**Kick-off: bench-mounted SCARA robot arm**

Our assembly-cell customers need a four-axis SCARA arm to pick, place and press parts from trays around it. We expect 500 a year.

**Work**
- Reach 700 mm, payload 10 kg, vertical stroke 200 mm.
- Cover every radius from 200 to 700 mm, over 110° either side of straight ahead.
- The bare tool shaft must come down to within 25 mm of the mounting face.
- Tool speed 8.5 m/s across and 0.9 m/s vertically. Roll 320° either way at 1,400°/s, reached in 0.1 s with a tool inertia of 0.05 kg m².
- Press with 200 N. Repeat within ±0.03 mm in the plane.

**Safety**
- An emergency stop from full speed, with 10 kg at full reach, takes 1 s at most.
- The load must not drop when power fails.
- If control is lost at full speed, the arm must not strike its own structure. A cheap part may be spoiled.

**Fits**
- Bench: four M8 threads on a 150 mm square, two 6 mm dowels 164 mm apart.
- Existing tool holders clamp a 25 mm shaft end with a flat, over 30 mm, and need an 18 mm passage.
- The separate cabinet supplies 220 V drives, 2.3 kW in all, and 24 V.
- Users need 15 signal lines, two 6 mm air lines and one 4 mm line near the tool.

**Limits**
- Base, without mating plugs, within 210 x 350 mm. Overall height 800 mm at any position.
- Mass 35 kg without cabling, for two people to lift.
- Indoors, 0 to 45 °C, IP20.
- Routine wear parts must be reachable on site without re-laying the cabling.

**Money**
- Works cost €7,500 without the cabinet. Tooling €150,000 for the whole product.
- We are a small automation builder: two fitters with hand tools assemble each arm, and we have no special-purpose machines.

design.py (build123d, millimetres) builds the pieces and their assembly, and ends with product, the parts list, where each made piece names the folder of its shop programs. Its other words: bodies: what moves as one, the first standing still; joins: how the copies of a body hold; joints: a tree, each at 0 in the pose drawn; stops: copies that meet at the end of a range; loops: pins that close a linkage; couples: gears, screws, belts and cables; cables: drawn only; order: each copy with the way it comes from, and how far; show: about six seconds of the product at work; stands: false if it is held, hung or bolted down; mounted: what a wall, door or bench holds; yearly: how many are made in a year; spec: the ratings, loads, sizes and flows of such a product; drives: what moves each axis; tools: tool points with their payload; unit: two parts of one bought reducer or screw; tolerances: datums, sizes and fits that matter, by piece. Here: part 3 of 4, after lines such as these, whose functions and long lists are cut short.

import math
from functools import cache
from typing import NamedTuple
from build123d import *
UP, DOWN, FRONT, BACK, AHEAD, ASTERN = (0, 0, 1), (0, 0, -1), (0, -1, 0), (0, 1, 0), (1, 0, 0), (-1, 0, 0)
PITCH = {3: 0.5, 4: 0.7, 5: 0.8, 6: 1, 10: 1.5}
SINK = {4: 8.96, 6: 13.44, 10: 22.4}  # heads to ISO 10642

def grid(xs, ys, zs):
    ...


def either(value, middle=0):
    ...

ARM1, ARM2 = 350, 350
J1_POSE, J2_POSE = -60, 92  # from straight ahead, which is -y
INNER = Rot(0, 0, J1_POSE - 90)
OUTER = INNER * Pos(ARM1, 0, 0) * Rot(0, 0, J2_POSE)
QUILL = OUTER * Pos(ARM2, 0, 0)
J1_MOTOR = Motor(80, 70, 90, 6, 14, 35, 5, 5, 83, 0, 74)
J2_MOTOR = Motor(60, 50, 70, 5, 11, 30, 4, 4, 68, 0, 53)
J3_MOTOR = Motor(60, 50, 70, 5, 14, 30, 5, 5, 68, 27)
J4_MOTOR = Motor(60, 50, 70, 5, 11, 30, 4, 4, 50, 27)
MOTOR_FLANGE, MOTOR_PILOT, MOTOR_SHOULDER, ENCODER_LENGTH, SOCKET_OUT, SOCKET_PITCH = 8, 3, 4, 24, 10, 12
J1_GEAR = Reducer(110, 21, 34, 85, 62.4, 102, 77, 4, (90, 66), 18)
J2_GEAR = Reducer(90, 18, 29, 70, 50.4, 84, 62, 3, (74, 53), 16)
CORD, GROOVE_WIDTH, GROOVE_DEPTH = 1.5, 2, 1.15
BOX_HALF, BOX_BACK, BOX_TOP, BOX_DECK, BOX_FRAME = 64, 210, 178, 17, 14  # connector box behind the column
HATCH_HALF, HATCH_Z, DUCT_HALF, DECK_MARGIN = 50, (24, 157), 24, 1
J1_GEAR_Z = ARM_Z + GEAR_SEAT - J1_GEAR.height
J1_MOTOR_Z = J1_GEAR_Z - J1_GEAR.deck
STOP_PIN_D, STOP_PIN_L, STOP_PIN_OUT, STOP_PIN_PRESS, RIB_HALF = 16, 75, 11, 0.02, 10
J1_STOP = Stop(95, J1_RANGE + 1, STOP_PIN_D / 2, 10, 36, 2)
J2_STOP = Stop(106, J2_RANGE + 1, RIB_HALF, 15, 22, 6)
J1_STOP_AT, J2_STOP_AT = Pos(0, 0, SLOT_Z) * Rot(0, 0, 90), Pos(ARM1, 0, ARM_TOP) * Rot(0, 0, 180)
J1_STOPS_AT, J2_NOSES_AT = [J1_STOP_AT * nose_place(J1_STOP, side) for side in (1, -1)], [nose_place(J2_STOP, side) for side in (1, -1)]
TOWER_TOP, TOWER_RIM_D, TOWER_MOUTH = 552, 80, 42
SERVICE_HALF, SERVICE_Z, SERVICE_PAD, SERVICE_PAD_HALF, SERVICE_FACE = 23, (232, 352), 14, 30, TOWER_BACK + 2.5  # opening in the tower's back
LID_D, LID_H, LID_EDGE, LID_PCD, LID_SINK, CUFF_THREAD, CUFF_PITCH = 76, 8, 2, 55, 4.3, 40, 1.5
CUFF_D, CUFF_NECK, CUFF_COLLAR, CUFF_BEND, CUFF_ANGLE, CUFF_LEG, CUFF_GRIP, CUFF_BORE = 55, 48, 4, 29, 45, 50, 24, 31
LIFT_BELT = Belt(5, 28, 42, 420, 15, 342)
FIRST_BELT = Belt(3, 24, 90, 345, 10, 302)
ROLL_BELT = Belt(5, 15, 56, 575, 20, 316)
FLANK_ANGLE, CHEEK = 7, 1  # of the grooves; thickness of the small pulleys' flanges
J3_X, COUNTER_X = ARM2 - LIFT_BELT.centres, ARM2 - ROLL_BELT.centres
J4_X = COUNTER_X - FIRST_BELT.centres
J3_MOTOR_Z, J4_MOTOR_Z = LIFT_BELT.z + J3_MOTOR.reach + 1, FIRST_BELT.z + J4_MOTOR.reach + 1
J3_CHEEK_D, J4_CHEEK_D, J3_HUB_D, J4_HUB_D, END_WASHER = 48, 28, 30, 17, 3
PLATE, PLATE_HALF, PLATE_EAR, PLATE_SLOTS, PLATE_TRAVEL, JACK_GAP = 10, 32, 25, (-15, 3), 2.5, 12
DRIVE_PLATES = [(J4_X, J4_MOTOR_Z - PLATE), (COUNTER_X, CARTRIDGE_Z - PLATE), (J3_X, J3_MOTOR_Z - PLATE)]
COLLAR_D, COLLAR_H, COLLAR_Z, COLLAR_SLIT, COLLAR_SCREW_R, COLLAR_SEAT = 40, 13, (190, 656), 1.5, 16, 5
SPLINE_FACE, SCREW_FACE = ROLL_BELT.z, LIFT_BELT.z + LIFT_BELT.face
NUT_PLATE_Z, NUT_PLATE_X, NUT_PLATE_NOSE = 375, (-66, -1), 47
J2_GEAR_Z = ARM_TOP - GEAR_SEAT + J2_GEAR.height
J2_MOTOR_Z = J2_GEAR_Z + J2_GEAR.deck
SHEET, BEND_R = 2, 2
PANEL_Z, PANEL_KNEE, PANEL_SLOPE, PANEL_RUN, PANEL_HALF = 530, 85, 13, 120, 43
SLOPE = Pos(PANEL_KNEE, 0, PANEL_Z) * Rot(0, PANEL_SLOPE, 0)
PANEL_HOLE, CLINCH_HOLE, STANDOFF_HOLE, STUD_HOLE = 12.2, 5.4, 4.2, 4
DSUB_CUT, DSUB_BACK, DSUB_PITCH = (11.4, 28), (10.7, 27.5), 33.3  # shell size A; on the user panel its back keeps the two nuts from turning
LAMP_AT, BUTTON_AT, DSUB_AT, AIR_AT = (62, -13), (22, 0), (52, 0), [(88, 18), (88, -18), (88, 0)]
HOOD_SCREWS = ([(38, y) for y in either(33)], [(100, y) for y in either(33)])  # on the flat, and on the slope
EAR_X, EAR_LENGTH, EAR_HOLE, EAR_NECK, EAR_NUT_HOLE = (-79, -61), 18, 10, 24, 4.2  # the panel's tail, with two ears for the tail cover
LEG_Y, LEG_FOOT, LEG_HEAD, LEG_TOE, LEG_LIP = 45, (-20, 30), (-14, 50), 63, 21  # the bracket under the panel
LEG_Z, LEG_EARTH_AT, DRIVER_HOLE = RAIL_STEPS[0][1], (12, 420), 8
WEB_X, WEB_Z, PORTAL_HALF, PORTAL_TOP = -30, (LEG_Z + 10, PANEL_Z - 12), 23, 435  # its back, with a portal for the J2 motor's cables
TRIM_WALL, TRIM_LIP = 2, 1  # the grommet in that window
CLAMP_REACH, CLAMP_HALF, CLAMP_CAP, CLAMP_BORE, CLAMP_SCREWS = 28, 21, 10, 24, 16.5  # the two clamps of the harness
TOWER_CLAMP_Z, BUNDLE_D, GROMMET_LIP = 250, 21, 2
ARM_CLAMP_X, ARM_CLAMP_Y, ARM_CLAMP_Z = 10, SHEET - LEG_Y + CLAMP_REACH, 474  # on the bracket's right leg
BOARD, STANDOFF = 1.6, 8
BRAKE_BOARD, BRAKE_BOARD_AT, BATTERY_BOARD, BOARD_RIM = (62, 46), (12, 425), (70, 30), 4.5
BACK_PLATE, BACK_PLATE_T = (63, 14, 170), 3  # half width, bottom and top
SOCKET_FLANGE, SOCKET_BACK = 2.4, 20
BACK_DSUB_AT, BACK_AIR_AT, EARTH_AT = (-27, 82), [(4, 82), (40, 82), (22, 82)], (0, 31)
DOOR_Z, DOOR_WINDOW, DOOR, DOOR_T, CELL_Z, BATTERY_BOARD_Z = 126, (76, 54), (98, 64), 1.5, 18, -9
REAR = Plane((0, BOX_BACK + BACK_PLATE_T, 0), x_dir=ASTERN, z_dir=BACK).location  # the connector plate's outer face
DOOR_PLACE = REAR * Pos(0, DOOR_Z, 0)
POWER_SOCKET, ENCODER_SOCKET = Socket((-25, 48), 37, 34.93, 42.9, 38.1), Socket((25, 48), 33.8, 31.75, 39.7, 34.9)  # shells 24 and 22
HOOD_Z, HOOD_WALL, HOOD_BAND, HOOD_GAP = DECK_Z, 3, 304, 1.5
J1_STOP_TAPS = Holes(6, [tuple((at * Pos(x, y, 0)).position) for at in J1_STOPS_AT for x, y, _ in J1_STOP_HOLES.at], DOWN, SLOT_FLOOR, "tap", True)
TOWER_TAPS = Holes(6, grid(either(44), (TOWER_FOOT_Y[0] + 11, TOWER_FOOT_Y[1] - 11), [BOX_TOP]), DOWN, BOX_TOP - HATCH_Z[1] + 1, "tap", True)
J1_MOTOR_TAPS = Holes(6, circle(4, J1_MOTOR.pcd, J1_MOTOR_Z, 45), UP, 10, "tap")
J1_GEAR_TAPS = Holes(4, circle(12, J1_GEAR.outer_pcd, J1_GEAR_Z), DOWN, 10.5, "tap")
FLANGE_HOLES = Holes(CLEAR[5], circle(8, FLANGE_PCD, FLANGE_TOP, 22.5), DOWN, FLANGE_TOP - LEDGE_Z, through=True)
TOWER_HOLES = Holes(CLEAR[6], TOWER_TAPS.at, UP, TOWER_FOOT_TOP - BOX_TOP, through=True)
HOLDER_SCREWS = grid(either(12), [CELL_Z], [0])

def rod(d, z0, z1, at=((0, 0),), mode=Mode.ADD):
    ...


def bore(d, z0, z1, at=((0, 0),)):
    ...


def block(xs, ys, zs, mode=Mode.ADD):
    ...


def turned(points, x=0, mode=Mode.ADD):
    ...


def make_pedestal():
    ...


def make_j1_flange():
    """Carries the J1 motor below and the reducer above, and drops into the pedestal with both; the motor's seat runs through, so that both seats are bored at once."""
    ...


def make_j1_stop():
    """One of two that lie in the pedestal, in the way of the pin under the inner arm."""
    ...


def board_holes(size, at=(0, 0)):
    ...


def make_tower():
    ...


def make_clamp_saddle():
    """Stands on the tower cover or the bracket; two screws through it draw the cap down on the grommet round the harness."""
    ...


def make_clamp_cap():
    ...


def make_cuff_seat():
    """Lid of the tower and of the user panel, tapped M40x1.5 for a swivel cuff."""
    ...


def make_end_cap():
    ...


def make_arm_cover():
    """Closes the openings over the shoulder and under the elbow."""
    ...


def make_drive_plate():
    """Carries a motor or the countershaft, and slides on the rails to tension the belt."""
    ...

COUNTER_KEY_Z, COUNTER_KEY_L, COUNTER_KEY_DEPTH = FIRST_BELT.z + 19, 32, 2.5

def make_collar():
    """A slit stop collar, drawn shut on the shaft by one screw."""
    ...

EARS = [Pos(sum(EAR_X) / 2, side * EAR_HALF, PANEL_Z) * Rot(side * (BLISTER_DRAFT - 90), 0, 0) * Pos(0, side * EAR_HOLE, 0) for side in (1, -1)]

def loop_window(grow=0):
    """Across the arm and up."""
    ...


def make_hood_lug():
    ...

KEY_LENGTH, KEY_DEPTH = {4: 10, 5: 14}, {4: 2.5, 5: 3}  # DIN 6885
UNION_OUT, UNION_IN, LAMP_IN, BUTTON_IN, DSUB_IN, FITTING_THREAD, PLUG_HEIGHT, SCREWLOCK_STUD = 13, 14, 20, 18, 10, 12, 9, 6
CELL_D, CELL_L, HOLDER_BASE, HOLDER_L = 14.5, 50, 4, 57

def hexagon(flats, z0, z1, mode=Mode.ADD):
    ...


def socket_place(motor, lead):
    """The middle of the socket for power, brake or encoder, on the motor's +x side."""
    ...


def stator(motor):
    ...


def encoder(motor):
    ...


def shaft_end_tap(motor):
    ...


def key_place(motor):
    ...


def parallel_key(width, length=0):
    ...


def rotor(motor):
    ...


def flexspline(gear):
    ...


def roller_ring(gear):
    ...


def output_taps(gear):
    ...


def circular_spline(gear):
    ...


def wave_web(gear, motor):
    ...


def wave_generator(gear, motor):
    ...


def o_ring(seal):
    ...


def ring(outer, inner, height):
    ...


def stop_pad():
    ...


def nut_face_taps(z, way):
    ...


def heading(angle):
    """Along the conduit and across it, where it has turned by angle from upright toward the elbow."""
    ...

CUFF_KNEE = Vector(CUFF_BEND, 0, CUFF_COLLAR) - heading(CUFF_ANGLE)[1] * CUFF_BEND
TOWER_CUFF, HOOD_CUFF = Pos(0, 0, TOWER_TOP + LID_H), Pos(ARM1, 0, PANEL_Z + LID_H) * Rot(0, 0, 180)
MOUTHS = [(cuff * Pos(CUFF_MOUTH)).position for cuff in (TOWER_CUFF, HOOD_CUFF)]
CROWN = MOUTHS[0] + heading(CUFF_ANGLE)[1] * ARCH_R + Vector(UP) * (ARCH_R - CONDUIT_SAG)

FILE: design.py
def brake_button():
    with BuildPart() as part:
        turned([(0, -BUTTON_IN), (FITTING_THREAD / 2, -BUTTON_IN), (FITTING_THREAD / 2, 0), (8.5, 0), (8.5, 9), (7.5, 10), (6, 10), (6, 13), (5, 14), (0, 14)])
    return part.part


@cache
def panel_nut():
    with BuildPart() as part:
        hexagon(14, 0, 3)
        bore(FITTING_THREAD, 0, 3)
    return part.part


@cache
def dsub():
    with BuildPart() as part:
        for size, z0, z1 in (((12.5, 39), 0, 1), ((8, 25), 1, 7), (DSUB_BACK, -DSUB_IN, 0)):
            with BuildSketch(Plane.XY.offset(z0)):
                RectangleRounded(*size, 2)
            extrude(amount=z1 - z0)
        bore(3.2, 0, 1, grid([0], either(DSUB_PITCH / 2), [0]))
        bore(1.1, 3, 7, grid([-1.4], [2.74 * (k - 3.5) for k in range(8)], [0]) + grid([1.4], [2.74 * (k - 3) for k in range(7)], [0]))
    return part.part


@cache
def screwlock():
    """Holds a D-sub socket to its panel, and takes the 4-40 screw of the user's plug."""
    with BuildPart() as part:
        turned([*shank(3, SCREWLOCK_STUD), (0, 0)])
        hexagon(4.75, 0, 5)
        bore(2.8, 1, 5)
    return part.part


def round_socket(socket):
    inside = socket.barrel / 2 - 2.45
    with BuildPart() as part:
        with BuildSketch():
            RectangleRounded(socket.flange, socket.flange, 4)
        extrude(amount=SOCKET_FLANGE)
        rod(socket.hole - 0.5, -SOCKET_BACK - BACK_PLATE_T, 0)
        rod(socket.barrel, 0, 17)
        bore(2 * inside, 6, 17)
        block(either(1.5), (inside - 2, inside + 1), (6, 17))
        bore(3.2, 0, SOCKET_FLANGE, grid(either(socket.screws / 2), either(socket.screws / 2), [0]))
    return part.part


@cache
def earth_lug():
    with BuildPart() as part:
        rod(8, 0, 1)
        block(either(2), (0, 8), (0, 1))
        block(either(2), (6, 13), (0, 4))
        bore(4.3, 0, 1)
    return part.part


HOLDER_HOLES = [(x, 0, 0) for x, _, _ in HOLDER_SCREWS]
CELL_PLACE = Pos(-CELL_L / 2, 0, HOLDER_BASE + CELL_D / 2) * Rot(0, 90, 0)


def cell():
    with BuildPart() as part:
        rod(CELL_D, 0, CELL_L)
    return part.part


def cell_holder():
    """The cell snaps in between the sides, and lies against a contact at each end."""
    with BuildPart() as part:
        block(either(HOLDER_L / 2), either(8.5), (0, HOLDER_BASE + CELL_D / 2 + 2.5))
        add(CELL_PLACE * cell(), mode=Mode.SUBTRACT)
        bore(3.2, 0, HOLDER_BASE / 2, HOLDER_HOLES)
        bore(6.2, HOLDER_BASE / 2, HOLDER_BASE + 1, HOLDER_HOLES)
    return part.part


@cache
def grommet():
    """Its wall of 1.8 is squeezed by a sixth between the clamp and the harness."""
    r, waist = BUNDLE_D / 2, CLAMP_BORE / 2 + 0.3
    with BuildPart() as part:
        turned([(r, -GROMMET_LIP), (waist + GROMMET_LIP, -GROMMET_LIP), (waist + GROMMET_LIP, 0), (waist, 0), (waist, PLATE), (waist + GROMMET_LIP, PLATE),
                (waist + GROMMET_LIP, PLATE + GROMMET_LIP), (r, PLATE + GROMMET_LIP)])
    return part.part


def window_grommet():
    """Covers the cut edge of the bracket's window; z = 0 is the back of the web."""
    with BuildPart() as part:
        extrude(loop_window(), SHEET, dir=UP)
        for z in (-TRIM_WALL, SHEET):
            extrude(Pos(0, 0, z) * loop_window(TRIM_LIP), TRIM_WALL, dir=UP)
        extrude(Pos(0, 0, -TRIM_WALL) * loop_window(-TRIM_WALL), SHEET + 2 * TRIM_WALL, dir=UP, mode=Mode.SUBTRACT)
    return part.part

# ================================================================ screws
def shank(d, length):
    tip = min(0.12 * d, 0.6)
    return [(0, -length), (d / 2 - tip, -length), (d / 2, tip - length), (d / 2, 0)]


@cache
def cap_screw(d, length):
    head, key = {3: (5.5, 2.5), 4: (7, 3), 5: (8.5, 4), 6: (10, 5)}[d]
    with BuildPart() as part:
        turned([*shank(d, length), (head / 2, 0), (head / 2, 0.9 * d), (0.45 * head, d), (0, d)])
        hexagon(key, 0.45 * d, d, Mode.SUBTRACT)
    return part.part


@cache
def button_screw(d, length):
    head, high, key = {3: (5.7, 1.65, 2), 4: (7.6, 2.2, 2.5)}[d]
    with BuildPart() as part:
        turned([*shank(d, length), (head / 2, 0), (head / 2, 0.15 * high), (0.45 * head, 0.4 * high), (0.21 * head, high), (0, high)])
        hexagon(key, 0.3 * high, high, Mode.SUBTRACT)
    return part.part


@cache
def sunk_screw(d, length):
    key, socket = {4: (2.5, 1.9), 6: (4, 2.5), 10: (6, 4.4)}[d]
    with BuildPart() as part:
        turned([*shank(d, length)[:-1], (d / 2, (d - SINK[d]) / 2), (SINK[d] / 2, 0), (0, 0)])
        hexagon(key, -socket, 0, Mode.SUBTRACT)
    return part.part


@cache
def jack_screw():
    with BuildPart() as part:
        turned([*shank(4, 16), (0, 0)])
        hexagon(7, 0, JACK_HEAD)
    return part.part


@cache
def hex_nut(d):
    flats, high = {3: (5.5, 2.4), 4: (7, 3.2)}[d]
    with BuildPart() as part:
        hexagon(flats, 0, high)
        bore(d, 0, high)
    return part.part


@cache
def earth_stud():
    with BuildPart() as part:
        turned([(0, 0), (STUD_HOLE / 2, 0), (STUD_HOLE / 2, 9.5), (STUD_HOLE / 2 - 0.5, 10), (0, 10)])
    return part.part


@cache
def clinch_nut(d):
    hole, body, high = {3: (EAR_NUT_HOLE, 6.3, 1.5), 4: (CLINCH_HOLE, 7.9, 2)}[d]
    with BuildPart() as part:
        turned([(d / 2, -0.9), (hole / 2, -0.9), (hole / 2, 0), (body / 2, 0), (body / 2, high), (d / 2, high)])
    return part.part


@cache
def dowel():
    with BuildPart() as part:
        turned([(0, 0), (2.1, 0), (2.5, 0.4), (2.5, 15.6), (2.1, 16), (0, 16)])
    return part.part


JACK_HEAD, SPRING_WASHER, FLIP = 2.8, 0.5, Rot(180, 0, 0)


def over(holes, lift, frame=Pos()):
    """Places for what stands lift above each hole's mouth, with z pointing out of the hole."""
    return [frame * Plane(Vector(p) - Vector(holes.way) * lift, z_dir=-Vector(holes.way)).location for p in holes.at]


# ================================================================ places
J1_MOTOR_AT, J1_GEAR_AT, J1_OUTPUT_AT = Pos(0, 0, J1_MOTOR_Z) * Rot(0, 0, 90), Pos(0, 0, J1_GEAR_Z) * Rot(0, 0, 90), INNER * Pos(0, 0, J1_GEAR_Z)
J2_MOTOR_AT, J2_GEAR_AT = (OUTER * Pos(0, 0, z) * Rot(0, 180, 0) for z in (J2_MOTOR_Z, J2_GEAR_Z))
J2_OUTPUT_AT = INNER * Pos(ARM1, 0, J2_GEAR_Z) * FLIP
J3_MOTOR_AT, J4_MOTOR_AT = OUTER * Pos(J3_X, 0, J3_MOTOR_Z) * Rot(0, 180, 0), OUTER * Pos(J4_X, 0, J4_MOTOR_Z) * FLIP
J3_AXIS, J4_AXIS, COUNTER = OUTER * Pos(J3_X, 0, 0) * Rot(0, 0, 180), OUTER * Pos(J4_X, 0, 0), OUTER * Pos(COUNTER_X, 0, 0)
J3_END_AT = J3_AXIS * Pos(0, 0, LIFT_BELT.z - CHEEK - END_WASHER)
J4_ENDS_AT = [J4_AXIS * Pos(0, 0, FIRST_BELT.z - CHEEK - END_WASHER), COUNTER * Pos(0, 0, FIRST_BELT.z - END_WASHER)]
PLATES_AT = [OUTER * Pos(x, 0, z) for x, z in DRIVE_PLATES]
NUT_PLATE_AT = QUILL * Pos(0, 0, NUT_PLATE_Z)
SEATS_AT = [Pos(0, 0, TOWER_TOP), OUTER * Pos(0, 0, PANEL_Z)]
COLLARS_AT = [QUILL * Pos(0, 0, z) * Rot(0, 0, -25) for z in COLLAR_Z]
PULLEYS_AT = [QUILL * Pos(0, 0, SPLINE_FACE), QUILL * Pos(0, 0, SCREW_FACE) * FLIP]
FLAT, SLOPED = OUTER * Pos(0, 0, PANEL_Z), OUTER * SLOPE
PANEL_FITTINGS = [FLAT * Pos(*LAMP_AT, 0), *[SLOPED * Pos(*p, 0) for p in (BUTTON_AT, *AIR_AT)]]
BACK_UNIONS = [REAR * Pos(*p, 0) for p in BACK_AIR_AT]
DSUBS_AT = [REAR * Pos(*BACK_DSUB_AT, 0) * Rot(0, 0, 90), SLOPED * Pos(*DSUB_AT, 0)]
EARTHS_AT = [REAR * Pos(*EARTH_AT, -BACK_PLATE_T) * Rot(0, 180, 0), OUTER * Plane((LEG_EARTH_AT[0], SHEET - LEG_Y, LEG_EARTH_AT[1]), x_dir=ASTERN, z_dir=BACK).location]
BATTERY_BOARD_PLACE = DOOR_PLACE * Pos(0, BATTERY_BOARD_Z, DOOR_T - STANDOFF) * Rot(0, 180, 0)
HOLDER_PLACE = DOOR_PLACE * Pos(0, CELL_Z, DOOR_T - STANDOFF) * FLIP
CLAMPS_AT = [at * Pos(0, 0, -PLATE / 2) for at in (Pos(0, SERVICE_FACE - CLAMP_REACH, TOWER_CLAMP_Z) * Rot(0, 0, 180),
                                                   OUTER * Plane((ARM_CLAMP_X, ARM_CLAMP_Y, ARM_CLAMP_Z), x_dir=DOWN, z_dir=AHEAD).location)]
STOP_PADS_AT = [*[at * Pos(0, 0, J1_STOP.plate) for at in J1_STOPS_AT], *[INNER * J2_STOP_AT * at * Pos(0, 0, J2_STOP.plate) for at in J2_NOSES_AT]]
HOOD_SCREWS_AT = [at * Pos(*p, HOOD_WALL) for at, places in zip((FLAT, SLOPED), HOOD_SCREWS) for p in places]
BRAKE_BOARD_PLACE = OUTER * Plane((BRAKE_BOARD_AT[0], LEG_Y - STANDOFF, BRAKE_BOARD_AT[1]), x_dir=AHEAD, z_dir=FRONT).location
BOARD_POSTS = [place * Pos(p) for place, size in ((BATTERY_BOARD_PLACE, BATTERY_BOARD), (BRAKE_BOARD_PLACE, BRAKE_BOARD)) for p in board_holes(size)]
HOLDER_POSTS = [HOLDER_PLACE * Pos(p) for p in HOLDER_HOLES]
BATTERY_PLUGS = dict(cell=(-18, 7), spare=(-18, -7), encoders=(19, 0))
BRAKE_PLUGS = dict(feed=(-22, 0), lamp=(-6, 15), button=(10, 15), j3=(24, 6), j4=(24, -7))

# ================================================================ harness
# Supply, all from the cabinet, which holds the mains fuses, through the two round sockets:
#   three-phase PWM from four drives on 220 V AC: J1 750 W (4.8 A, 14 A for a second), J2 and J3 400 W (2.8 A, 9 A peak), J4 200 W (1.5 A, 5 A peak);
#     each on a 4 x 0.75 mm2 screened cable with its earth core, from the power socket (13 A lasting and 22 A at most a contact) to the motor's power plug
#   24 V DC, 1 A, in five cores from the power socket to the brake board: one line each for the J3 and J4 brakes (0.3 A) and for the lamp (20 mA),
#     a fused feed for the release button, and the return
#   5 V DC, 0.2 A each, with RS-485: encoder socket to the four absolute encoders
#   3.6 V, 0.2 mA: lithium cell through a diode and a resistor on the battery board, and on to the back-up cores of the encoder cables at the encoder socket
#   earth: power socket to a stud on the connector plate, and to a stud on the outer arm's bracket; the inner arm holds nothing live
#   user lines: 15 cores from D-sub to D-sub, and three air tubes for 0.59 MPa
# The power socket's 31 contacts take 16 motor cores, 4 screens, 5 cores of 24 V and 2 earth wires.
# The two-channel stop input on the cabinet makes a stop of category 1 (IEC 60204-1): all four drives brake at their peak torque into their braking resistors,
#   and a safety timer takes the torque off after 0.8 s and lets the J3 and J4 brakes fall. From full speed with 10 kg at full reach, J1 stands after 0.65 s
#   and J2 after 0.4 s. If the mains or a drive fails, relays that close without power short the J1 and J2 windings through resistors, and the brakes fall at once.
# The harness is made up and tested on the connector plate, and changed with it. In the outer arm it ends in keyed plugs of 16 across at most, which pass the
#   cuffs one after the other: at the motors, the brake board and the D-sub's header. Only the sockets are drawn
# No lead fits another's header. Brake board: feed JST XH 5, J3 brake XH 2, J4 brake XH 3, lamp PH 2, button PH 3. Battery board: either cell XH 2, encoders PH 2.
# Between its two clamps it lies loose in a greased, braided sleeve for 1.35 m, of cable rated for 360 degrees of twist a metre. It is laid untwisted with J1 and J2 at 0,
#   and both clamps are closed in that pose, with the sleeve's tracer thread running straight from one cap to the other. J1 and J2 together then ask 210 degrees a metre at most.
#   Should the cuffs' elbows grip it, J1 still has 0.43 m in the tower (310 degrees a metre) and J2 a slack loop of 0.47 m in the hood's tail (320).
BUNDLE_Y, HEAD_RUN_Z, NAPE_BEND, HEAD_BEND = SERVICE_FACE - CLAMP_REACH, 517, 60, 40
LOOP_X, LOOP_Z, LOOP_R = -84, 385, 44  # the slack loop's lower bend
SLACK_LOOP = [((0, 0, PANEL_Z), DOWN), ((WEB_X + 1, 14, 478), (-0.78, 0.38, -0.5)), ((-69, 35, 441), (-0.5, 0.3, -0.81)), ((LOOP_X, LOOP_R, LOOP_Z), DOWN), ((LOOP_X, 0, LOOP_Z - LOOP_R), FRONT),
              ((LOOP_X, -LOOP_R, LOOP_Z), UP), ((-69, -33, 442), (0.52, 0.32, 0.79)), ((WEB_X + 1, -17, 471), (0.95, 0.18, 0.25))]
# Each line's diameter, and its place in the bundle at the outer arm's clamp: down and to the left.
LINES = dict(j2_power=(6, 6.1, 4.2), j3_power=(6, 2.3, -1.4), j4_power=(6, -1, -7.3), j2_encoder=(5, 7.8, -1), j3_encoder=(5, 4.5, -6.5), j4_encoder=(5, 1.8, 7.7),
             feed=(4, 0.7, 3.3), user=(6, -7.2, 1.7), left_air=(6, -3.6, 6.5), right_air=(6, -6.1, -4.2), small_air=(4, -2.4, 0), earth=(2.5, 7.8, -4.8))


def via(body, frame, point, way):
    place = frame * Pos(*point)
    return [body, [round(v, 2) for v in place.position], [round(v, 4) for v in (place * Pos(*way)).position - place.position]]


@cache
def course():
    """The bundle's middle from the tower's clamp to the outer arm's: body, point and heading."""
    tower = [*[((0, BUNDLE_Y, z), UP) for z in (TOWER_CLAMP_Z, HEAD_RUN_Z - NAPE_BEND)], *[((0, run, HEAD_RUN_Z), FRONT) for run in (BUNDLE_Y - NAPE_BEND, HEAD_BEND)],
             ((0, 0, HEAD_RUN_Z + HEAD_BEND), UP)]
    knees = [(place * Pos(CUFF_KNEE)).position for place in (TOWER_CUFF, HOOD_CUFF)]
    arch = zip((knees[0], MOUTHS[0], CROWN, MOUTHS[1], knees[1]), (CUFF_ANGLE, CUFF_ANGLE, 90, 180 - CUFF_ANGLE, 180 - CUFF_ANGLE))
    clamp = [((x, ARM_CLAMP_Y, ARM_CLAMP_Z), AHEAD) for x in either(PLATE / 2 + GROMMET_LIP, ARM_CLAMP_X)]
    stations = [*[via("base", Pos(), *p) for p in tower], *[via("conduit", INNER, middle, heading(turn)[0]) for middle, turn in arch], *in_arm(*SLACK_LOOP, *clamp)]
    return [(body, Vector(point), Vector(way).normalized()) for body, point, way in stations]


def trunk(x, y):
    """One line's way from the connector box to its place in the outer arm's clamp."""
    stations = course()[::-1]
    steps = [0, *((b[1] - a[1]).length for a, b in zip(stations[1:], stations[2:]))]
    aside, points = (CLAMPS_AT[1] * Pos(x, y, 0)).position - CLAMPS_AT[1].position, []
    for (body, point, way), (_, _, before), step in zip(stations, [stations[0], *stations], [0, *steps]):
        aside -= (before + way) * (aside.dot(way) / (1 + before.dot(way)))
        aside = aside.rotate(Axis((0, 0, 0), way), (J2_POSE - J1_POSE) * step / sum(steps))
        points.append(via(body, Pos(), point + aside, way))
    below = [via("base", Pos(), aside + (0, y, z), UP) for y, z in ((BUNDLE_Y - 12, HATCH_Z[1] - 50), (BUNDLE_Y, BOX_TOP))]
    return below + points[::-1]


def from_socket(socket, x, y):
    return via("base", REAR, (socket.at[0] + x, socket.at[1] + y, -SOCKET_BACK - BACK_PLATE_T), DOWN)


def to_motor(body, place, motor, lead, from_side):
    x, y, z = socket_place(motor, lead)
    return via(body, place, (x + SOCKET_OUT / 2, y, z), ASTERN) if from_side else via(body, place, (x, y, z - 8), UP)


def at_plug(body, place, xy, way):
    return via(body, place, (*xy, BOARD + PLUG_HEIGHT), way)


def in_arm(*points):
    return [via("outer arm", OUTER, *p) for p in points]


def cable(d, finish, *points):
    return {"d": d, "finish": finish, "through": list(points)}


def line(name, finish, start, *points):
    """A line of the harness, from the connector plate to points in the outer arm."""
    d, x, y = LINES[name]
    return cable(d, finish, start, *trunk(x, y), *points)


POWER, SIGNAL, LEAD, AIR = "orange plastic", "green plastic", "grey plastic", "blue plastic"
brake_plug = lambda name, way: at_plug("outer arm", BRAKE_BOARD_PLACE, BRAKE_PLUGS[name], way)
from_union = lambda k: via("base", BACK_UNIONS[k], (0, 0, -UNION_IN), DOWN)
to_union = lambda k: via("outer arm", PANEL_FITTINGS[2 + k], (0, 0, -UNION_IN), UP)
cables = [
    cable(6, POWER, from_socket(POWER_SOCKET, 0, -8), to_motor("base", J1_MOTOR_AT, J1_MOTOR, "power", True)),
    cable(5, SIGNAL, from_socket(ENCODER_SOCKET, 0, -8), to_motor("base", J1_MOTOR_AT, J1_MOTOR, "encoder", True)),
    line("j2_power", POWER, from_socket(POWER_SOCKET, -8, 0), *in_arm(((38, -4, 446), DOWN), ((16, 6, 425), ASTERN), ((-13, 11, 420), (-0.95, 0, -0.3)), ((-35, 12, 392), DOWN)),
         to_motor("outer arm", J2_MOTOR_AT, J2_MOTOR, "power", False)),
    line("j3_power", POWER, from_socket(POWER_SOCKET, 0, 8), *in_arm(((110, -4, 456), (0.93, 0.17, -0.33))), to_motor("outer arm", J3_MOTOR_AT, J3_MOTOR, "power", True)),
    line("j4_power", POWER, from_socket(POWER_SOCKET, 8, 0), *in_arm(((78, -18, 466), (0.94, 0.1, -0.33)), ((J4_X + 38, -12, 420), DOWN)),
         to_motor("outer arm", J4_MOTOR_AT, J4_MOTOR, "power", False)),
    line("j2_encoder", SIGNAL, from_socket(ENCODER_SOCKET, -8, 0), *in_arm(((37, -15, 446), DOWN), ((17, -13, 426), ASTERN), ((-14, -12, 419), (-0.93, 0, -0.37))),
         to_motor("outer arm", J2_MOTOR_AT, J2_MOTOR, "encoder", False)),
    line("j3_encoder", SIGNAL, from_socket(ENCODER_SOCKET, 0, 8), *in_arm(((70, -28, 462), AHEAD), ((135, -26, 460), AHEAD)), to_motor("outer arm", J3_MOTOR_AT, J3_MOTOR, "encoder", True)),
    line("j4_encoder", SIGNAL, from_socket(ENCODER_SOCKET, 8, 0), *in_arm(((80, 7, 462), (0.92, 0.2, -0.33))), to_motor("outer arm", J4_MOTOR_AT, J4_MOTOR, "encoder", False)),
    line("feed", LEAD, from_socket(POWER_SOCKET, 0, 0), *in_arm(((44, -3, 458), (0, 0.5, -0.87)), ((22, 4, 440), (-0.97, 0, -0.25)), ((2, 4, 432), (-0.85, 0.3, -0.4))), brake_plug("feed", DOWN)),
    line("user", "black plastic", via("base", DSUBS_AT[0], (0, 0, -DSUB_IN), DOWN), *in_arm(((104, -2, 484), AHEAD)), via("outer arm", DSUBS_AT[1], (0, 0, -DSUB_IN), UP)),
    line("left_air", AIR, from_union(0), *in_arm(((80, 7, 475), (0.95, 0.3, -0.1)), ((139, 18, 472), AHEAD)), to_union(0)),
    line("right_air", AIR, from_union(1), *in_arm(((139, -18, 472), AHEAD)), to_union(1)),
    line("small_air", AIR, from_union(2), *in_arm(((80, -11, 475), (1, 0.1, -0.05)), ((142, 0, 473), AHEAD)), to_union(2)),
    line("earth", "yellow plastic", from_socket(POWER_SOCKET, -6, 7), *in_arm(((30, -27, 455), (0, -0.5, -0.87)), ((19, -37, 444), (-0.8, -0.4, -0.45))), via("outer arm", EARTHS_AT[1], (0, 13, 2), FRONT)),
    cable(3, LEAD, brake_plug("j3", UP), *in_arm(((48, 14, 442), (0.8, 0, 0.6)), ((120, 20, 446), AHEAD)), to_motor("outer arm", J3_MOTOR_AT, J3_MOTOR, "brake", True)),
    cable(3, LEAD, brake_plug("j4", UP), *in_arm(((36, -25, 415), FRONT), ((48, -37, 412), AHEAD), ((114, -37, 404), AHEAD), ((129, -18, 398), BACK)),
          to_motor("outer arm", J4_MOTOR_AT, J4_MOTOR, "brake", True)),
    cable(3, LEAD, brake_plug("lamp", UP), *in_arm(((8, 14, 455), (0.2, 0, 1)), ((40, -2, 494), (0.8, -0.55, 0.25))), via("outer arm", PANEL_FITTINGS[0], (0, 0, -LAMP_IN), UP)),
    cable(3, LEAD, brake_plug("button", UP), *in_arm(((25, 14, 455), (0.3, 0, 0.95)), ((82, 6, 491), (0.95, -0.25, 0.15))), via("outer arm", PANEL_FITTINGS[1], (0, 0, -BUTTON_IN), UP)),
    *[cable(1.5, colour, via("base", HOLDER_PLACE, (side * HOLDER_L / 2, 0, HOLDER_BASE + CELL_D / 2), (side, 0, 0)), via("base", HOLDER_PLACE, (side * 35, 2, 22), UP),
            via("base", HOLDER_PLACE, (x, 12, 34), way), at_plug("base", BATTERY_BOARD_PLACE, (BATTERY_PLUGS["cell"][0], BATTERY_PLUGS["cell"][1] + side * 1.25), DOWN))
      for colour, side, x, way in (("red plastic", 1, 28, (-0.6, 0.8, 0)), ("black plastic", -1, -8, (0.96, 0.28, 0)))],
    cable(3, LEAD, at_plug("base", BATTERY_BOARD_PLACE, BATTERY_PLUGS["encoders"], UP), via("base", REAR, (0, 84, -55), FRONT), from_socket(ENCODER_SOCKET, 0, 0)[:2] + [list(BACK)]),
    cable(3, "yellow plastic", from_socket(POWER_SOCKET, 6, 7), via("base", REAR, (-13, 65, -34), (0.3, 0.95, 0)), via("base", REAR, (-7, 75, -23), (0.3, 0, 0.95)),
          via("base", REAR, (-1, 64, -10), (0.15, -0.95, 0.3)), via("base", EARTHS_AT[0], (0, 13, 2), FRONT)),
]


# ================================================================ product
def copies(name, first, last=None):
    return [f"{name}-{k}" for k in (range(first, last + 1) if last else range(1, first + 1))]


def one(*names):
    return [f"{name}-1" for name in names]


def threads(*patterns):
    return [{"male": False, "d": h.d, "pitch": PITCH[h.d], "from": list(p), "to": list(Vector(p) + Vector(h.way) * h.depth)} for h in patterns for p in h.at]


def thread(male, d, pitch, z0, z1):
    return [{"male": male, "d": d, "pitch": pitch, "from": [0, 0, z0], "to": [0, 0, z1]}]


def made(name, material, finish):
    return {name: {"folder": name.lower().replace(" ", "_"), "material": material, "finish": finish}}


def unit(name, material, finish, grams, **more):
    return {"bought": name, "material": material, "finish": finish, "grams": grams, **more}


def servo_pieces(axis, motor, name, grams):
    parts = {"stator": unit(name, "steel", "black paint", grams[0]), "rotor": unit(name, "steel", "steel", grams[1], threads=threads(shaft_end_tap(motor))),
             "encoder": unit(name, "PBT-GF30", "black plastic", grams[2]), **({"brake": unit(name, "steel", "dark grey paint", grams[3])} if motor.brake else {})}
    return {f"{axis} {part}": entry for part, entry in parts.items()}


def gear_pieces(axis, gear, name, grams):
    return {f"{axis} flexspline": unit(name, "steel", "steel", grams[0]), f"{axis} crossed roller ring": unit(name, "steel", "blackened steel", grams[1]),
            f"{axis} circular spline": unit(name, "steel", "steel", grams[2], threads=threads(output_taps(gear))), f"{axis} wave generator": unit(name, "steel", "steel", grams[3])}


def servo(axis):
    return one(*[f"{axis} {part}" for part in ("stator", "rotor", "encoder")], *[f"{axis} brake"] * (axis in ("J3", "J4")))


def reducer(axis):
    return one(*[f"{axis} {part}" for part in ("flexspline", "crossed roller ring", "circular spline", "wave generator")])


def along(frame, way):
    return via("", frame, (0, 0, 0), way)[2]


def put(what, way, travel=30, **more):
    return {"put": [what] if isinstance(what, str) else what, "from": list(way), "travel": travel, **more}


def group(name, first, *steps):
    return {"group": name, "steps": [{"put": [first] if isinstance(first, str) else first}, *steps]}


def hinge(name, on, moves, frame, z, **more):
    return {"name": name, "type": "hinge", "on": on, "moves": moves, "at": via("", frame, (0, 0, z), UP)[1], "axis": list(UP), **more}


def fit(d, z, size, x=0, y=0, position=0.05):
    return {"at": [x, y + d / 2, z], "size": size, "ra": 1.6, "position": position}


def bands(seats_on, first, *others):
    """A piece's drawing: it seats on one face and is located by the first fit."""
    return {"general": "ISO 2768-mK", "datums": [list(seats_on), first["at"]], "features": [{k: v for k, v in first.items() if k != "position"}, *others]}


def pose(j1, j2, lift, roll, seconds):
    return {"move": {"J1": j1 - J1_POSE, "J2": j2 - J2_POSE, "J3": lift, "J4": roll}, "seconds": seconds}


GREY, WHITE, ALUMINIUM, ZINC = "#a3a5b0 paint", "#f4f4f4 plastic", "aluminium", "zinc steel"
# The shaft comes with its screw nut on, and with the groove for the snap ring. Its matched spline nut has caged balls and comes apart from it, on a sleeve that the shaft pushes out.
SCREW_UNIT, SPLINE_UNIT = "ball screw spline 2525, hollow shaft 25 x 18 x 520, lead 25, with rotary screw nut", "rotary ball spline nut 25 with ball cage and angular contact support bearing"
CUFF_UNIT = "swivel conduit elbow 45 deg, M40x1.5 with locking patch, 46 across flats, for conduit 42.5"
# Screws that turn, are short or hold a reducer take thread lock; those in plastic covers a nylon patch, as thread lock cracks ABS.
SCREWS = {
    "ISO4762 M3x8": ["Cover screw, nylon lock patch", "Nut cover screw, nylon lock patch", "End cap screw, nylon lock patch", "Tail cover screw, nylon lock patch"],
    "ISO4762 M3x16": ["J2 output screw, thread lock"], "ISO4762 M3x25": ["J2 reducer screw, thread lock"],
    "ISO4762 M4x10": ["Cuff seat screw, thread lock"], "ISO4762 M4x12": ["Collar screw, thread lock", "Pulley end screw, thread lock"],
    "ISO4762 M4x16": ["J1 output screw, thread lock", "Nut pulley screw, thread lock", "J2 wave screw, thread lock"],
    "ISO4762 M4x30": ["J1 reducer screw, thread lock"], "ISO4762 M4x40": ["Clamp screw, thread lock"],
    "ISO4762 M5x10": ["Bracket screw, thread lock"], "ISO4762 M5x16": ["Motor screw", "Cartridge screw", "Spline nut screw", "J3 end screw, thread lock"],
    "ISO4762 M5x20": ["Drive plate screw", "Nut plate screw", "Screw nut screw", "J1 wave screw, thread lock"], "ISO4762 M5x25": ["J1 flange screw"],
    "ISO4762 M6x16": ["J1 motor screw", "Countershaft screw, thread lock"], "ISO4762 M6x20": ["Tower screw"],
    "ISO10642 M4x16": ["Rim screw, nylon lock patch"], "ISO10642 M10x25": ["J2 stop screw 12.9, thread lock"], "ISO10642 M6x20": ["J1 stop screw 12.9, thread lock"],
    "ISO7380 M3x5": ["Board screw, thread lock", "Holder screw, nylon lock patch", "Door screw, thread lock"], "ISO7380 M3x6": ["Socket screw, thread lock"], "STUD M4x10": ["Earth stud"],
    "ISO7380 M4x10": ["Connector plate screw, thread lock", "Tower cover screw, thread lock", "Hood screw"], "ISO7380 M4x6": ["Blanking screw, thread lock"],
    "DIN137 M4": ["Spring washer"], "ISO4017 M4x16": ["Jack screw"], "ISO4032 M4": ["Jack nut", "Earth nut"], "ISO4032 M3": ["D-sub nut"],
    "ISO7089 M5": ["Drive plate washer", "J1 wave washer"], "ISO7089 M4": ["J2 wave washer"], "ISO2338 5x16": ["Dowel"], "CLINCH M3": ["Ear nut"], "CLINCH M4": ["Clinch nut"], "STANDOFF M3x8": ["Standoff"],
    "BEARING 6002": ["Bearing inner ring", "Bearing outer ring"]}

pieces = {
    **made("Pedestal", "aluminium A356", GREY), **made("Tower", "aluminium A356", GREY), **made("Outer arm", "aluminium A356", GREY),
    **made("Inner arm", "aluminium 6063-T6", GREY), **made("Cuff seat", "aluminium 6061-T6", GREY),
    **made("Connector plate", "steel DC01", ZINC), **made("Battery door", "steel DC01", GREY), **made("Tower cover", "steel DC01", GREY),
    **{k: v for name in ("Hood", "Tail cover", "Nut cover", "End cap", "Arm cover") for k, v in made(name, "ABS V0", WHITE).items()},
    **{k: v for name in ("J1 flange", "Drive plate", "Nut plate", "Stop tube", "Cartridge", "Counter pulley", "Screw pulley", "Spline pulley", "Hood lug", "Clamp saddle", "Clamp cap")
       for k, v in made(name, "aluminium 6061-T6", ALUMINIUM).items()},
    **made("J1 stop", "aluminium 1050-H14", ALUMINIUM), **made("J2 stop", "aluminium 1050-H14", ALUMINIUM),
    **made("Bearing spacer", "steel C45", "blackened steel"), **made("Countershaft", "steel C45", "blackened steel"), **made("Collar", "stainless steel 303", "stainless steel"),
    **made("User panel", "steel DC01", ZINC), **made("Bracket", "steel DC01", ZINC),
    **made("Battery board", "FR4", "green plastic"), **made("Brake board", "FR4", "green plastic"),
    **servo_pieces("J1", J1_MOTOR, f"AC servo motor 750 W 220 V, 2.39 N m, 6000 rpm, 80 flange, keyed shaft {J1_MOTOR.shaft}, with shaft seal and absolute encoder", (1550, 650, 120)),
    **servo_pieces("J2", J2_MOTOR, f"AC servo motor 400 W 220 V, 1.27 N m, 6500 rpm, 60 flange, keyed shaft {J2_MOTOR.shaft}, with shaft seal and absolute encoder", (780, 300, 90)),
    **servo_pieces("J3", J3_MOTOR, "AC servo motor 400 W 220 V, 1.27 N m, 6000 rpm, 60 flange, with 24 V brake 1.5 N m and absolute encoder", (780, 330, 90, 370)),
    **servo_pieces("J4", J4_MOTOR, "AC servo motor 200 W 220 V, 0.64 N m, 6000 rpm, 60 flange, with 24 V brake 1.5 N m and absolute encoder", (520, 200, 90, 370)),
    **gear_pieces("J1", J1_GEAR, f"strain wave reducer SHG size 25, 50:1, with crossed roller bearing and Oldham hub, bore {J1_MOTOR.shaft} H7 with keyway", (130, 400, 560, 230)),
    **gear_pieces("J2", J2_GEAR, f"strain wave reducer SHG size 20, 50:1, with crossed roller bearing and Oldham hub, bore {J2_MOTOR.shaft} H7 with keyway", (85, 240, 340, 145)),
    "Shaft": unit(SCREW_UNIT, "steel", "chrome", 940), "Screw nut": unit(SCREW_UNIT, "steel", "steel", 560, threads=threads(nut_face_taps(SCREW_FACE, UP))),
    "Screw nut bearing ring": unit(SCREW_UNIT, "steel", "steel", 300),
    "Spline nut": unit(SPLINE_UNIT, "steel", "steel", 520, threads=threads(nut_face_taps(SPLINE_FACE, DOWN))), "Spline nut bearing ring": unit(SPLINE_UNIT, "steel", "steel", 300),
    **{name: unit(f"timing belt HTD {belt.length}-{belt.pitch}M-{belt.width}, {belt.pitch} mm pitch{grade}", "rubber CR", "black rubber", grams)
       for name, belt, grade, grams in (("J3 belt", LIFT_BELT, "", 25), ("J4 first belt", FIRST_BELT, "", 9), ("J4 second belt", ROLL_BELT, ", high-torque grade CXP", 45))},
    **{name: unit(f"flanged timing pulley HTD {belt.small}-{belt.pitch}M-{belt.width}, bore {motor.shaft} H7 with keyway", material, finish, grams)
       for name, belt, motor, material, finish, grams in (("J3 motor pulley", LIFT_BELT, J3_MOTOR, "aluminium", ALUMINIUM, 75), ("J4 motor pulley", FIRST_BELT, J4_MOTOR, "steel", "blackened steel", 45),
                                                          ("Pinion", ROLL_BELT, J4_MOTOR, "steel", "blackened steel", 50))},
    **{name: unit(f"parallel key DIN 6885 A {w}x{w}x{length}", "steel", "steel", grams)
       for name, w, length, grams in (("Key 5", 5, KEY_LENGTH[5], 3), ("Key 4", 4, KEY_LENGTH[4], 1), ("Countershaft key", 4, COUNTER_KEY_L, 4))},
    "J3 end washer": unit("thick washer 22 x 5.3 x 3", "steel", ZINC, 8), "J4 end washer": unit("thick washer 18 x 4.3 x 3", "steel", ZINC, 6),
    "Preload washer": unit("wave spring washer 31.5 x 26.5 for a 6002, 3 high when free, 80 N at 1.5", "spring steel", "blackened steel", 1),
    "Countershaft washer": unit("thick washer 19 x 6.4 x 4", "steel", ZINC, 8), "Circlip": unit("circlip DIN 472 32x1.2", "spring steel", "blackened steel", 2, flexible=True),
    "Stop pin": unit(f"hardened dowel pin ISO 8735 A {STOP_PIN_D}x{STOP_PIN_L}", "steel", "steel", 112),
    "Stop pad": unit("self-adhesive urethane pad 14 x 8 x 2", "TPU", "black rubber", 0.3),
    "Bumper ring": unit("urethane bumper washer 40 x 26 x 10", "TPU", "black rubber", 9),
    "Snap ring": unit("flat snap ring SW 25 for shafts, 1.2 x 1.75", "spring steel", "blackened steel", 1.3, flexible=True),
    "Conduit": unit("corrugated conduit PA6, 42.5 outside", "PA6", "#2c2c2c plastic", 90),
    "Cuff": unit(CUFF_UNIT, "PA6", "#2c2c2c plastic", 70), "Cuff socket": unit(CUFF_UNIT, "PA6", "#2c2c2c plastic", 10, threads=thread(True, CUFF_THREAD, CUFF_PITCH, 0, 0.5 - LID_H)),
    **{f"Air union {tube}": unit(f"push-in bulkhead union for {tube} mm tube, M12x1", "brass", "nickel", 16, threads=thread(True, FITTING_THREAD, 1, 0, -UNION_IN)) for tube in (6, 4)},
    "Lamp": unit("LED dome lamp 24 V 0.5 W, M12x1", "PC", "#8c4a44 plastic", 12, threads=thread(True, FITTING_THREAD, 1, 0, -LAMP_IN)),
    "Brake button": unit("momentary push button 24 V 2 A, M12x1", "PA6", "black plastic", 8, threads=thread(True, FITTING_THREAD, 1, 0, -BUTTON_IN)),
    "Panel nut": unit("panel nut M12x1, 14 across flats", "brass", "nickel", 1.4, threads=thread(False, FITTING_THREAD, 1, 0, 3)),
    "D-sub socket": unit("D-sub socket, 15 pins", "steel", "nickel", 10),
    "D-sub screw, thread lock": unit("D-sub screwlock 4-40, with an M3x6 stud", "brass", "nickel", 0.8, threads=thread(True, 3, PITCH[3], 0, -SCREWLOCK_STUD)),
    "Power socket": unit("keyed flange socket MIL-DTL-26482 24-31, 31 pins, 600 V 13 A", "aluminium", "nickel", 65),
    "Encoder socket": unit("keyed flange socket MIL-DTL-26482 22-36, 36 pins, 7.5 A", "aluminium", "nickel", 50),
    "Earth lug": unit("crimp ring terminal M4", "copper", "tin", 1),
    "Battery": unit("lithium thionyl chloride primary cell ER14505, 3.6 V 2.4 Ah", "steel", "violet plastic", 19),
    "Battery holder": unit("holder for one AA cell, with two contacts, two leads and a plug", "PA6", "black plastic", 6),
    "Grommet": unit("slit cable grommet 21, for a hole of 24 in a plate of 10", "rubber EPDM", "black rubber", 3),
    "Window grommet": unit("oblong open grommet for a cut-out of 66 x 55 in sheet of 2", "rubber EPDM", "black rubber", 4),
    **{f"{axis} {side} O-ring": {"bought": f"ORING {seal}x{CORD}"} for axis, gear, motor in (("J1", J1_GEAR, J1_MOTOR), ("J2", J2_GEAR, J2_MOTOR))
       for side, seal in zip(("fixed", "output", "motor"), (*gear.seals, motor.seal))},
    **{name: {"bought": size} for size, names in SCREWS.items() for name in names},
}
pieces["Blanking screw, thread lock"]["finish"] = ZINC
pieces["Cuff seat"]["threads"] = thread(False, CUFF_THREAD, CUFF_PITCH, 0, LID_H)

bodies = {
    "base": one("Pedestal"),
    "J1 rotor": one("J1 rotor", "Key 5", "J1 wave generator", "J1 wave washer", "J1 wave screw, thread lock"),
    "inner arm": [*one("Inner arm", "J1 circular spline", "J2 circular spline", "J1 output O-ring", "J2 output O-ring", "Stop pin", "J2 stop"), *copies("J2 stop screw 12.9, thread lock", 2), *copies("Stop pad", 3, 4),
                  *copies("J1 output screw, thread lock", 16), *copies("J2 output screw, thread lock", 16), *copies("End cap", 2), *copies("End cap screw, nylon lock patch", 8), *copies("Arm cover", 2), *copies("Cover screw, nylon lock patch", 8)],
    "conduit": ["Conduit-1", *copies("Cuff", 2)],
    "outer arm": [*one("Outer arm", "J2 stator", "J2 encoder", "J2 flexspline", "J2 crossed roller ring", "J2 fixed O-ring", "J2 motor O-ring", "J3 stator", "J3 brake", "J3 encoder", "J4 stator", "J4 brake",
                       "J4 encoder", "Cartridge", "Preload washer", "Circlip", "Nut plate", "Screw nut bearing ring", "Spline nut bearing ring", "Stop tube", "J3 belt", "J4 first belt",
                       "J4 second belt", "Bracket", "Window grommet", "User panel", "Brake board", "Lamp", "Brake button", "Hood", "Tail cover", "Nut cover"),
                  *copies("J2 reducer screw, thread lock", 12), *copies("Motor screw", 12), *copies("Drive plate", 3), *copies("Drive plate screw", 12), *copies("Drive plate washer", 12),
                  *copies("Jack screw", 6), *copies("Jack nut", 6), *copies("Cartridge screw", 4), *copies("Bearing outer ring", 2), *copies("Dowel", 2), *copies("Nut plate screw", 4),
                  *copies("Screw nut screw", 6), *copies("Spline nut screw", 6), *copies("Bracket screw, thread lock", 4), *copies("Clinch nut", 8), *copies("Standoff", 5, 8), *copies("Board screw, thread lock", 5, 8),
                  *copies("Air union 6", 3, 4), "Air union 4-2", *copies("Panel nut", 4, 8), "D-sub socket-2", *copies("D-sub screw, thread lock", 3, 4), "Cuff seat-2", "Cuff socket-2",
                  *copies("Cuff seat screw, thread lock", 5, 8), *copies("Hood screw", 4), *copies("Spring washer", 4), *copies("Nut cover screw, nylon lock patch", 4), "Bumper ring-2",
                  *copies("Blanking screw, thread lock", 4), *copies("Hood lug", 8), *copies("Rim screw, nylon lock patch", 8), *copies("Ear nut", 2), *copies("Tail cover screw, nylon lock patch", 2),
                  "Clamp saddle-2", "Clamp cap-2", "Grommet-2", *copies("Clamp screw, thread lock", 3, 4), *copies("D-sub nut", 2), "Earth stud-2", "Earth lug-2", "Spring washer-6", "Earth nut-2"],
    "J2 rotor": one("J2 rotor", "Key 4", "J2 wave generator", "J2 wave washer", "J2 wave screw, thread lock"),
    "J3 rotor": [*one("J3 rotor", "J3 motor pulley", "J3 end washer", "J3 end screw, thread lock"), "Key 5-2"],
    "J4 rotor": [*one("J4 rotor", "J4 motor pulley", "J4 end washer", "Pulley end screw, thread lock"), "Key 4-2"],
    "countershaft": [*one("Countershaft", "Pinion", "Counter pulley", "Countershaft key", "Bearing spacer", "Countershaft washer", "Countershaft screw, thread lock"), "J4 end washer-2",
                     "Pulley end screw, thread lock-2", *copies("Bearing inner ring", 2)],
    "screw nut": [*one("Screw nut", "Screw pulley"), *copies("Nut pulley screw, thread lock", 7, 12)],
    "spline nut": [*one("Spline nut", "Spline pulley", "Bumper ring"), *copies("Nut pulley screw, thread lock", 6)],
    "shaft": [*one("Shaft", "Snap ring"), *copies("Collar", 2), *copies("Collar screw, thread lock", 2)],
}

FORWARD, BACKWARD, LEFTWARD, RIGHTWARD = (along(OUTER, way) for way in (AHEAD, ASTERN, BACK, FRONT))

SLOPE_UP, SLOPE_DOWN, EARS_OUT = along(SLOPED, UP), along(SLOPED, DOWN), [along(OUTER * ear, UP) for ear in EARS]


def moves(*steps):
    """A way out of its place, in straight moves along the outer arm's axes."""
    return [along(OUTER, step) for step in steps]


def jacks(k):
    return [put(copies("Jack nut", 2 * k - 1, 2 * k), FORWARD, 10), put(copies("Jack screw", 2 * k - 1, 2 * k), FORWARD, 20)]


def earthing(k, inside):
    return [put(f"Earth stud-{k}", [-v for v in inside], 12), *[put(name, inside, 12) for name in (f"Earth lug-{k}", f"Spring washer-{k + 4}", f"Earth nut-{k}")]]


def belt_on(name):
    """Over the small pulley's flange where the loop is wide, and drawn forward into its teeth."""
    return put(name, DOWN, path=moves((-45, 0, 0), (0, 0, -45)))


def plate_down(name, k, **way):
    return [put(f"@{name}", UP, 200, **way), put(copies("Drive plate washer", 4 * k - 3, 4 * k), UP), put(copies("Drive plate screw", 4 * k - 3, 4 * k), UP)]


# Each belt goes down on its small, flanged pulley, and the large one, which has no flange, enters the loop; the J4 second belt is tensioned before the first.
# The upper collar is clamped against its snap ring, and the shaft hangs in the screw nut by it on its way in. The screw nut's flange is tightened last, after the shaft has run through its stroke.
# The harness comes with the connector plate. It is drawn up through the tower, the loose conduit and the user panel, laid in its slack loop, and plugged and clamped before the hood goes on.
# Both arms are set straight ahead (J1 = J2 = 0) before it is drawn in, and stay so until the second clamp, on the tower cover, is closed.
order = [
    {"put": ["Pedestal-1"]},
    group("J1 drive", "J1 flange-1", put("J1 motor O-ring-1", DOWN), put(servo("J1"), DOWN, 50), put(copies("J1 motor screw", 4), DOWN), put("Key 5-1", BACK, 3, path=[[0, 5, 0], [0, 0, 30]]), put("J1 fixed O-ring-1", UP),
          put(reducer("J1"), UP, 50), put(copies("J1 reducer screw, thread lock", 12), UP, 40), put("J1 wave washer-1", UP), put("J1 wave screw, thread lock-1", UP)),
    put("@J1 drive", UP, 170), put(copies("J1 flange screw", 8), UP, 60), put(copies("J1 stop", 2), UP), put(copies("J1 stop screw 12.9, thread lock", 2), UP, 40), put(copies("Stop pad", 2), UP),
    group("inner arm", "Inner arm-1", put("Stop pin-1", DOWN, 70), put("J2 stop-1", UP), put(copies("J2 stop screw 12.9, thread lock", 2), UP), put(copies("Stop pad", 3, 4), UP),
          put("J1 output O-ring-1", DOWN), put("J2 output O-ring-1", UP)),
    put("@inner arm", UP), put(copies("J1 output screw, thread lock", 16), UP, 80),
    group("J2 motor", servo("J2"), put("Key 4-1", BACKWARD, 10)),
    group("outer arm", "Outer arm-1", put("J2 motor O-ring-1", UP), put("@J2 motor", UP, 50), put(copies("Motor screw", 4), UP, 100), put("J2 fixed O-ring-1", DOWN), put(reducer("J2"), DOWN, 50),
          put(copies("J2 reducer screw, thread lock", 12), DOWN, 40), put("J2 wave washer-1", DOWN), put("J2 wave screw, thread lock-1", DOWN), put(copies("Blanking screw, thread lock", 4), DOWN)),
    put("@outer arm", UP), put(copies("J2 output screw, thread lock", 16), DOWN, 80),
    group("spline nut", one("Spline nut", "Spline nut bearing ring"), put("Bumper ring-1", DOWN)),
    put("@spline nut", UP, 140), put(copies("Spline nut screw", 6), UP, 90), put("Spline pulley-1", UP, 90), put(copies("Nut pulley screw, thread lock", 6), UP, 70),
    group("J4 drive", "Drive plate-1", *jacks(1), put(servo("J4"), UP, 50), put(copies("Motor screw", 5, 8), UP, 100), put("Key 4-2", FORWARD, 10),
          put("J4 motor pulley-1", DOWN), put("J4 end washer-1", DOWN), put("Pulley end screw, thread lock-1", DOWN), belt_on("J4 first belt-1")),
    *plate_down("J4 drive", 1),
    group("spindle", "Countershaft-1", put(one("Bearing inner ring", "Bearing outer ring"), UP, 40), put("Bearing spacer-1", UP), put(["Bearing inner ring-2", "Bearing outer ring-2"], UP),
          put("Countershaft washer-1", UP), put("Countershaft screw, thread lock-1", UP)),
    group("countershaft", "Cartridge-1", put("@spindle", UP, 90), put("Preload washer-1", UP), put("Circlip-1", UP, 10), put("Drive plate-2", DOWN, 60), *jacks(2), put(copies("Cartridge screw", 4), UP),
          put("Countershaft key-1", FORWARD, 10), put("Pinion-1", DOWN, 45), belt_on("J4 second belt-1"), put("Counter pulley-1", DOWN), put("J4 end washer-2", DOWN), put("Pulley end screw, thread lock-2", DOWN)),
    *plate_down("countershaft", 2, path=moves((0, 0, 25), (4, 0, 0), (0, 0, 150))),
    group("J3 drive", "Drive plate-3", *jacks(3), put(servo("J3"), UP, 50), put(copies("Motor screw", 9, 12), UP, 120), put("Key 5-2", BACKWARD, 10),
          put("J3 motor pulley-1", DOWN), put("J3 end washer-1", DOWN), put("J3 end screw, thread lock-1", DOWN), belt_on("J3 belt-1")),
    *plate_down("J3 drive", 3), put(copies("Dowel", 2), UP),
    group("screw", one("Shaft", "Screw nut", "Screw nut bearing ring"), put("Nut plate-1", DOWN, 250), put("Screw pulley-1", DOWN, 230), put(copies("Nut pulley screw, thread lock", 7, 12), DOWN),
          put("Stop tube-1", UP, 290), put(copies("Screw nut screw", 6), UP), put("Bumper ring-2", UP, 190), put("Collar-2", UP), put("Snap ring-1", UP, 10),
          put("Collar screw, thread lock-2", along(COLLARS_AT[1], FRONT))),
    put("@screw", UP, 360), put(copies("Nut plate screw", 4), UP),
    group("bracket", "Bracket-1", put(copies("Clinch nut", 4), DOWN, 10), put(copies("Standoff", 5, 8), LEFTWARD, 12), *earthing(2, LEFTWARD), put("Window grommet-1", BACKWARD, 10),
          put("Brake board-1", FORWARD, path=moves((0, -3, 0), (80, 0, 0))), put(copies("Board screw, thread lock", 5, 8), RIGHTWARD, 10)),
    put("@bracket", UP, 200), put(copies("Bracket screw, thread lock", 4), UP),
    group("user panel", "User panel-1", put(copies("Clinch nut", 5, 6), DOWN, 10), put(copies("Clinch nut", 7, 8), SLOPE_DOWN, 10),
          *[put(nut, [-v for v in out], 10) for nut, out in zip(copies("Ear nut", 2), EARS_OUT)], put("Lamp-1", UP), put("Panel nut-4", DOWN),
          put(["Brake button-1", "Air union 6-3", "Air union 6-4", "Air union 4-2", "D-sub socket-2"], SLOPE_UP), put(copies("Panel nut", 5, 8), SLOPE_DOWN), put(copies("D-sub screw, thread lock", 3, 4), SLOPE_UP),
          put(copies("D-sub nut", 2), SLOPE_DOWN)),
    put("@user panel", UP, 50), put("Cuff seat-2", UP), put(copies("Cuff seat screw, thread lock", 5, 8), UP),
    put("Arm cover-1", UP), put(copies("Cover screw, nylon lock patch", 4), UP), put("Arm cover-2", DOWN), put(copies("Cover screw, nylon lock patch", 5, 8), DOWN),
    put("End cap-1", along(INNER, ASTERN)), put(copies("End cap screw, nylon lock patch", 4), along(INNER, ASTERN)), put("End cap-2", along(INNER, AHEAD)), put(copies("End cap screw, nylon lock patch", 5, 8), along(INNER, AHEAD)),
    put("Tower-1", UP, 100), put(copies("Tower screw", 4), UP), put("Cuff seat-1", UP), put(copies("Cuff seat screw, thread lock", 4), UP),
    group("connector plate", "Connector plate-1", *earthing(1, FRONT),
          put([*one("Power socket", "Encoder socket", "D-sub socket", "Air union 4"), *copies("Air union 6", 2)], BACK), put(copies("Panel nut", 3), FRONT),
          put(copies("Socket screw, thread lock", 8), BACK), put(copies("D-sub screw, thread lock", 2), BACK)),
    put("@connector plate", BACK), put(copies("Connector plate screw, thread lock", 6), BACK),
    put("Clamp saddle-2", FORWARD, 60), *[put(name, FORWARD, path=moves((0, 20, 0), (60, 0, 0))) for name in ("Grommet-2", "Clamp cap-2")], put(copies("Clamp screw, thread lock", 3, 4), RIGHTWARD, 45),
    group("hood", "Hood-1", put(copies("Hood lug", 6), DOWN)), put("@hood", UP, 400), put(copies("Rim screw, nylon lock patch", 6), DOWN, 17),
    put(copies("Spring washer", 2), UP), put(copies("Hood screw", 2), UP), put(copies("Spring washer", 3, 4), SLOPE_UP), put(copies("Hood screw", 3, 4), SLOPE_UP),
    group("conduit", "Conduit-1", put(["Cuff-1", "Cuff socket-1"], along(INNER, -heading(CUFF_ANGLE)[0])), put(["Cuff-2", "Cuff socket-2"], along(INNER, heading(180 - CUFF_ANGLE)[0]))),
    put("@conduit", UP, 40),
    group("tail cover", "Tail cover-1", put(copies("Hood lug", 7, 8), DOWN)), put("@tail cover", BACKWARD, 110), put(copies("Rim screw, nylon lock patch", 7, 8), DOWN, 17),
    *[put(screw, out, 15) for screw, out in zip(copies("Tail cover screw, nylon lock patch", 2), EARS_OUT)],
    group("tower cover", "Tower cover-1", *[put(name, FRONT) for name in one("Clamp saddle", "Grommet", "Clamp cap")], put(copies("Clamp screw, thread lock", 2), BACK, 45)),
    put("@tower cover", BACK, 70), put(copies("Tower cover screw, thread lock", 4), BACK),
    put("Nut cover-1", DOWN, 140), put(copies("Nut cover screw, nylon lock patch", 4), DOWN), put("Collar-1", DOWN, 60), put("Collar screw, thread lock-1", along(COLLARS_AT[0], FRONT)),
    group("battery door", "Battery door-1", put(copies("Standoff", 4) + copies("Standoff", 9, 10), BACK, 12), put("Battery board-1", FRONT), put(copies("Board screw, thread lock", 4), FRONT), put("Battery holder-1", FRONT),
          put(copies("Holder screw, nylon lock patch", 2), FRONT), put("Battery-1", FRONT)),
    put("@battery door", BACK), put(copies("Door screw, thread lock", 4), BACK),
]

if __name__ == "__main__":
    end_cap, arm_cover, cuff_seat, drive_plate, collar = make_end_cap(), make_arm_cover(), make_cuff_seat(), make_drive_plate(), make_collar()
    saddle, clamp_cap, lug, j1_stop, seal = make_clamp_saddle(), make_clamp_cap(), make_hood_lug(), make_j1_stop(), CORD / 2 - GROOVE_DEPTH
    assembly = Compound(children=[
        Pos() * make_pedestal(),  # Pedestal-1
        Pos() * make_j1_flange(),  # J1 flange-1
        *[at * cap_screw(5, 25) for at in over(FLANGE_HOLES, 0)],  # J1 flange screw
        J1_MOTOR_AT * Pos(0, 0, -seal) * o_ring(J1_MOTOR.seal),  # J1 motor O-ring-1
        J1_MOTOR_AT * stator(J1_MOTOR),  # J1 stator-1
        J1_MOTOR_AT * rotor(J1_MOTOR),  # J1 rotor-1
        J1_MOTOR_AT * encoder(J1_MOTOR),  # J1 encoder-1
        J1_MOTOR_AT * key_place(J1_MOTOR) * parallel_key(5),  # Key 5-1
        *[at * cap_screw(6, 16) for at in over(J1_MOTOR_TAPS, MOTOR_FLANGE)],  # J1 motor screw
        J1_GEAR_AT * Pos(0, 0, seal) * o_ring(J1_GEAR.seals[0]),  # J1 fixed O-ring-1
        J1_GEAR_AT * flexspline(J1_GEAR),  # J1 flexspline-1
        J1_GEAR_AT * roller_ring(J1_GEAR),  # J1 crossed roller ring-1
        J1_OUTPUT_AT * circular_spline(J1_GEAR),  # J1 circular spline-1
        J1_GEAR_AT * wave_generator(J1_GEAR, J1_MOTOR),  # J1 wave generator-1
        J1_GEAR_AT * Pos(0, 0, wave_web(J1_GEAR, J1_MOTOR)) * ring(10, 5.3, 1),  # J1 wave washer-1
        J1_GEAR_AT * Pos(0, 0, wave_web(J1_GEAR, J1_MOTOR) + 1) * cap_screw(5, 20),  # J1 wave screw, thread lock-1
        *[at * cap_screw(4, 30) for at in over(J1_GEAR_TAPS, J1_GEAR.ring)],  # J1 reducer screw, thread lock
        J1_OUTPUT_AT * Pos(0, 0, J1_GEAR.height - seal) * o_ring(J1_GEAR.seals[1]),  # J1 output O-ring-1
        *[at * j1_stop for at in J1_STOPS_AT],  # J1 stop
        *[at * sunk_screw(6, 20) for at in over(J1_STOP_TAPS, J1_STOP.plate)],  # J1 stop screw 12.9, thread lock
        *[at * stop_pad() for at in STOP_PADS_AT],  # Stop pad
        Pos() * make_tower(),  # Tower-1
        *[at * cap_screw(6, 20) for at in over(TOWER_TAPS, TOWER_HOLES.depth)],  # Tower screw
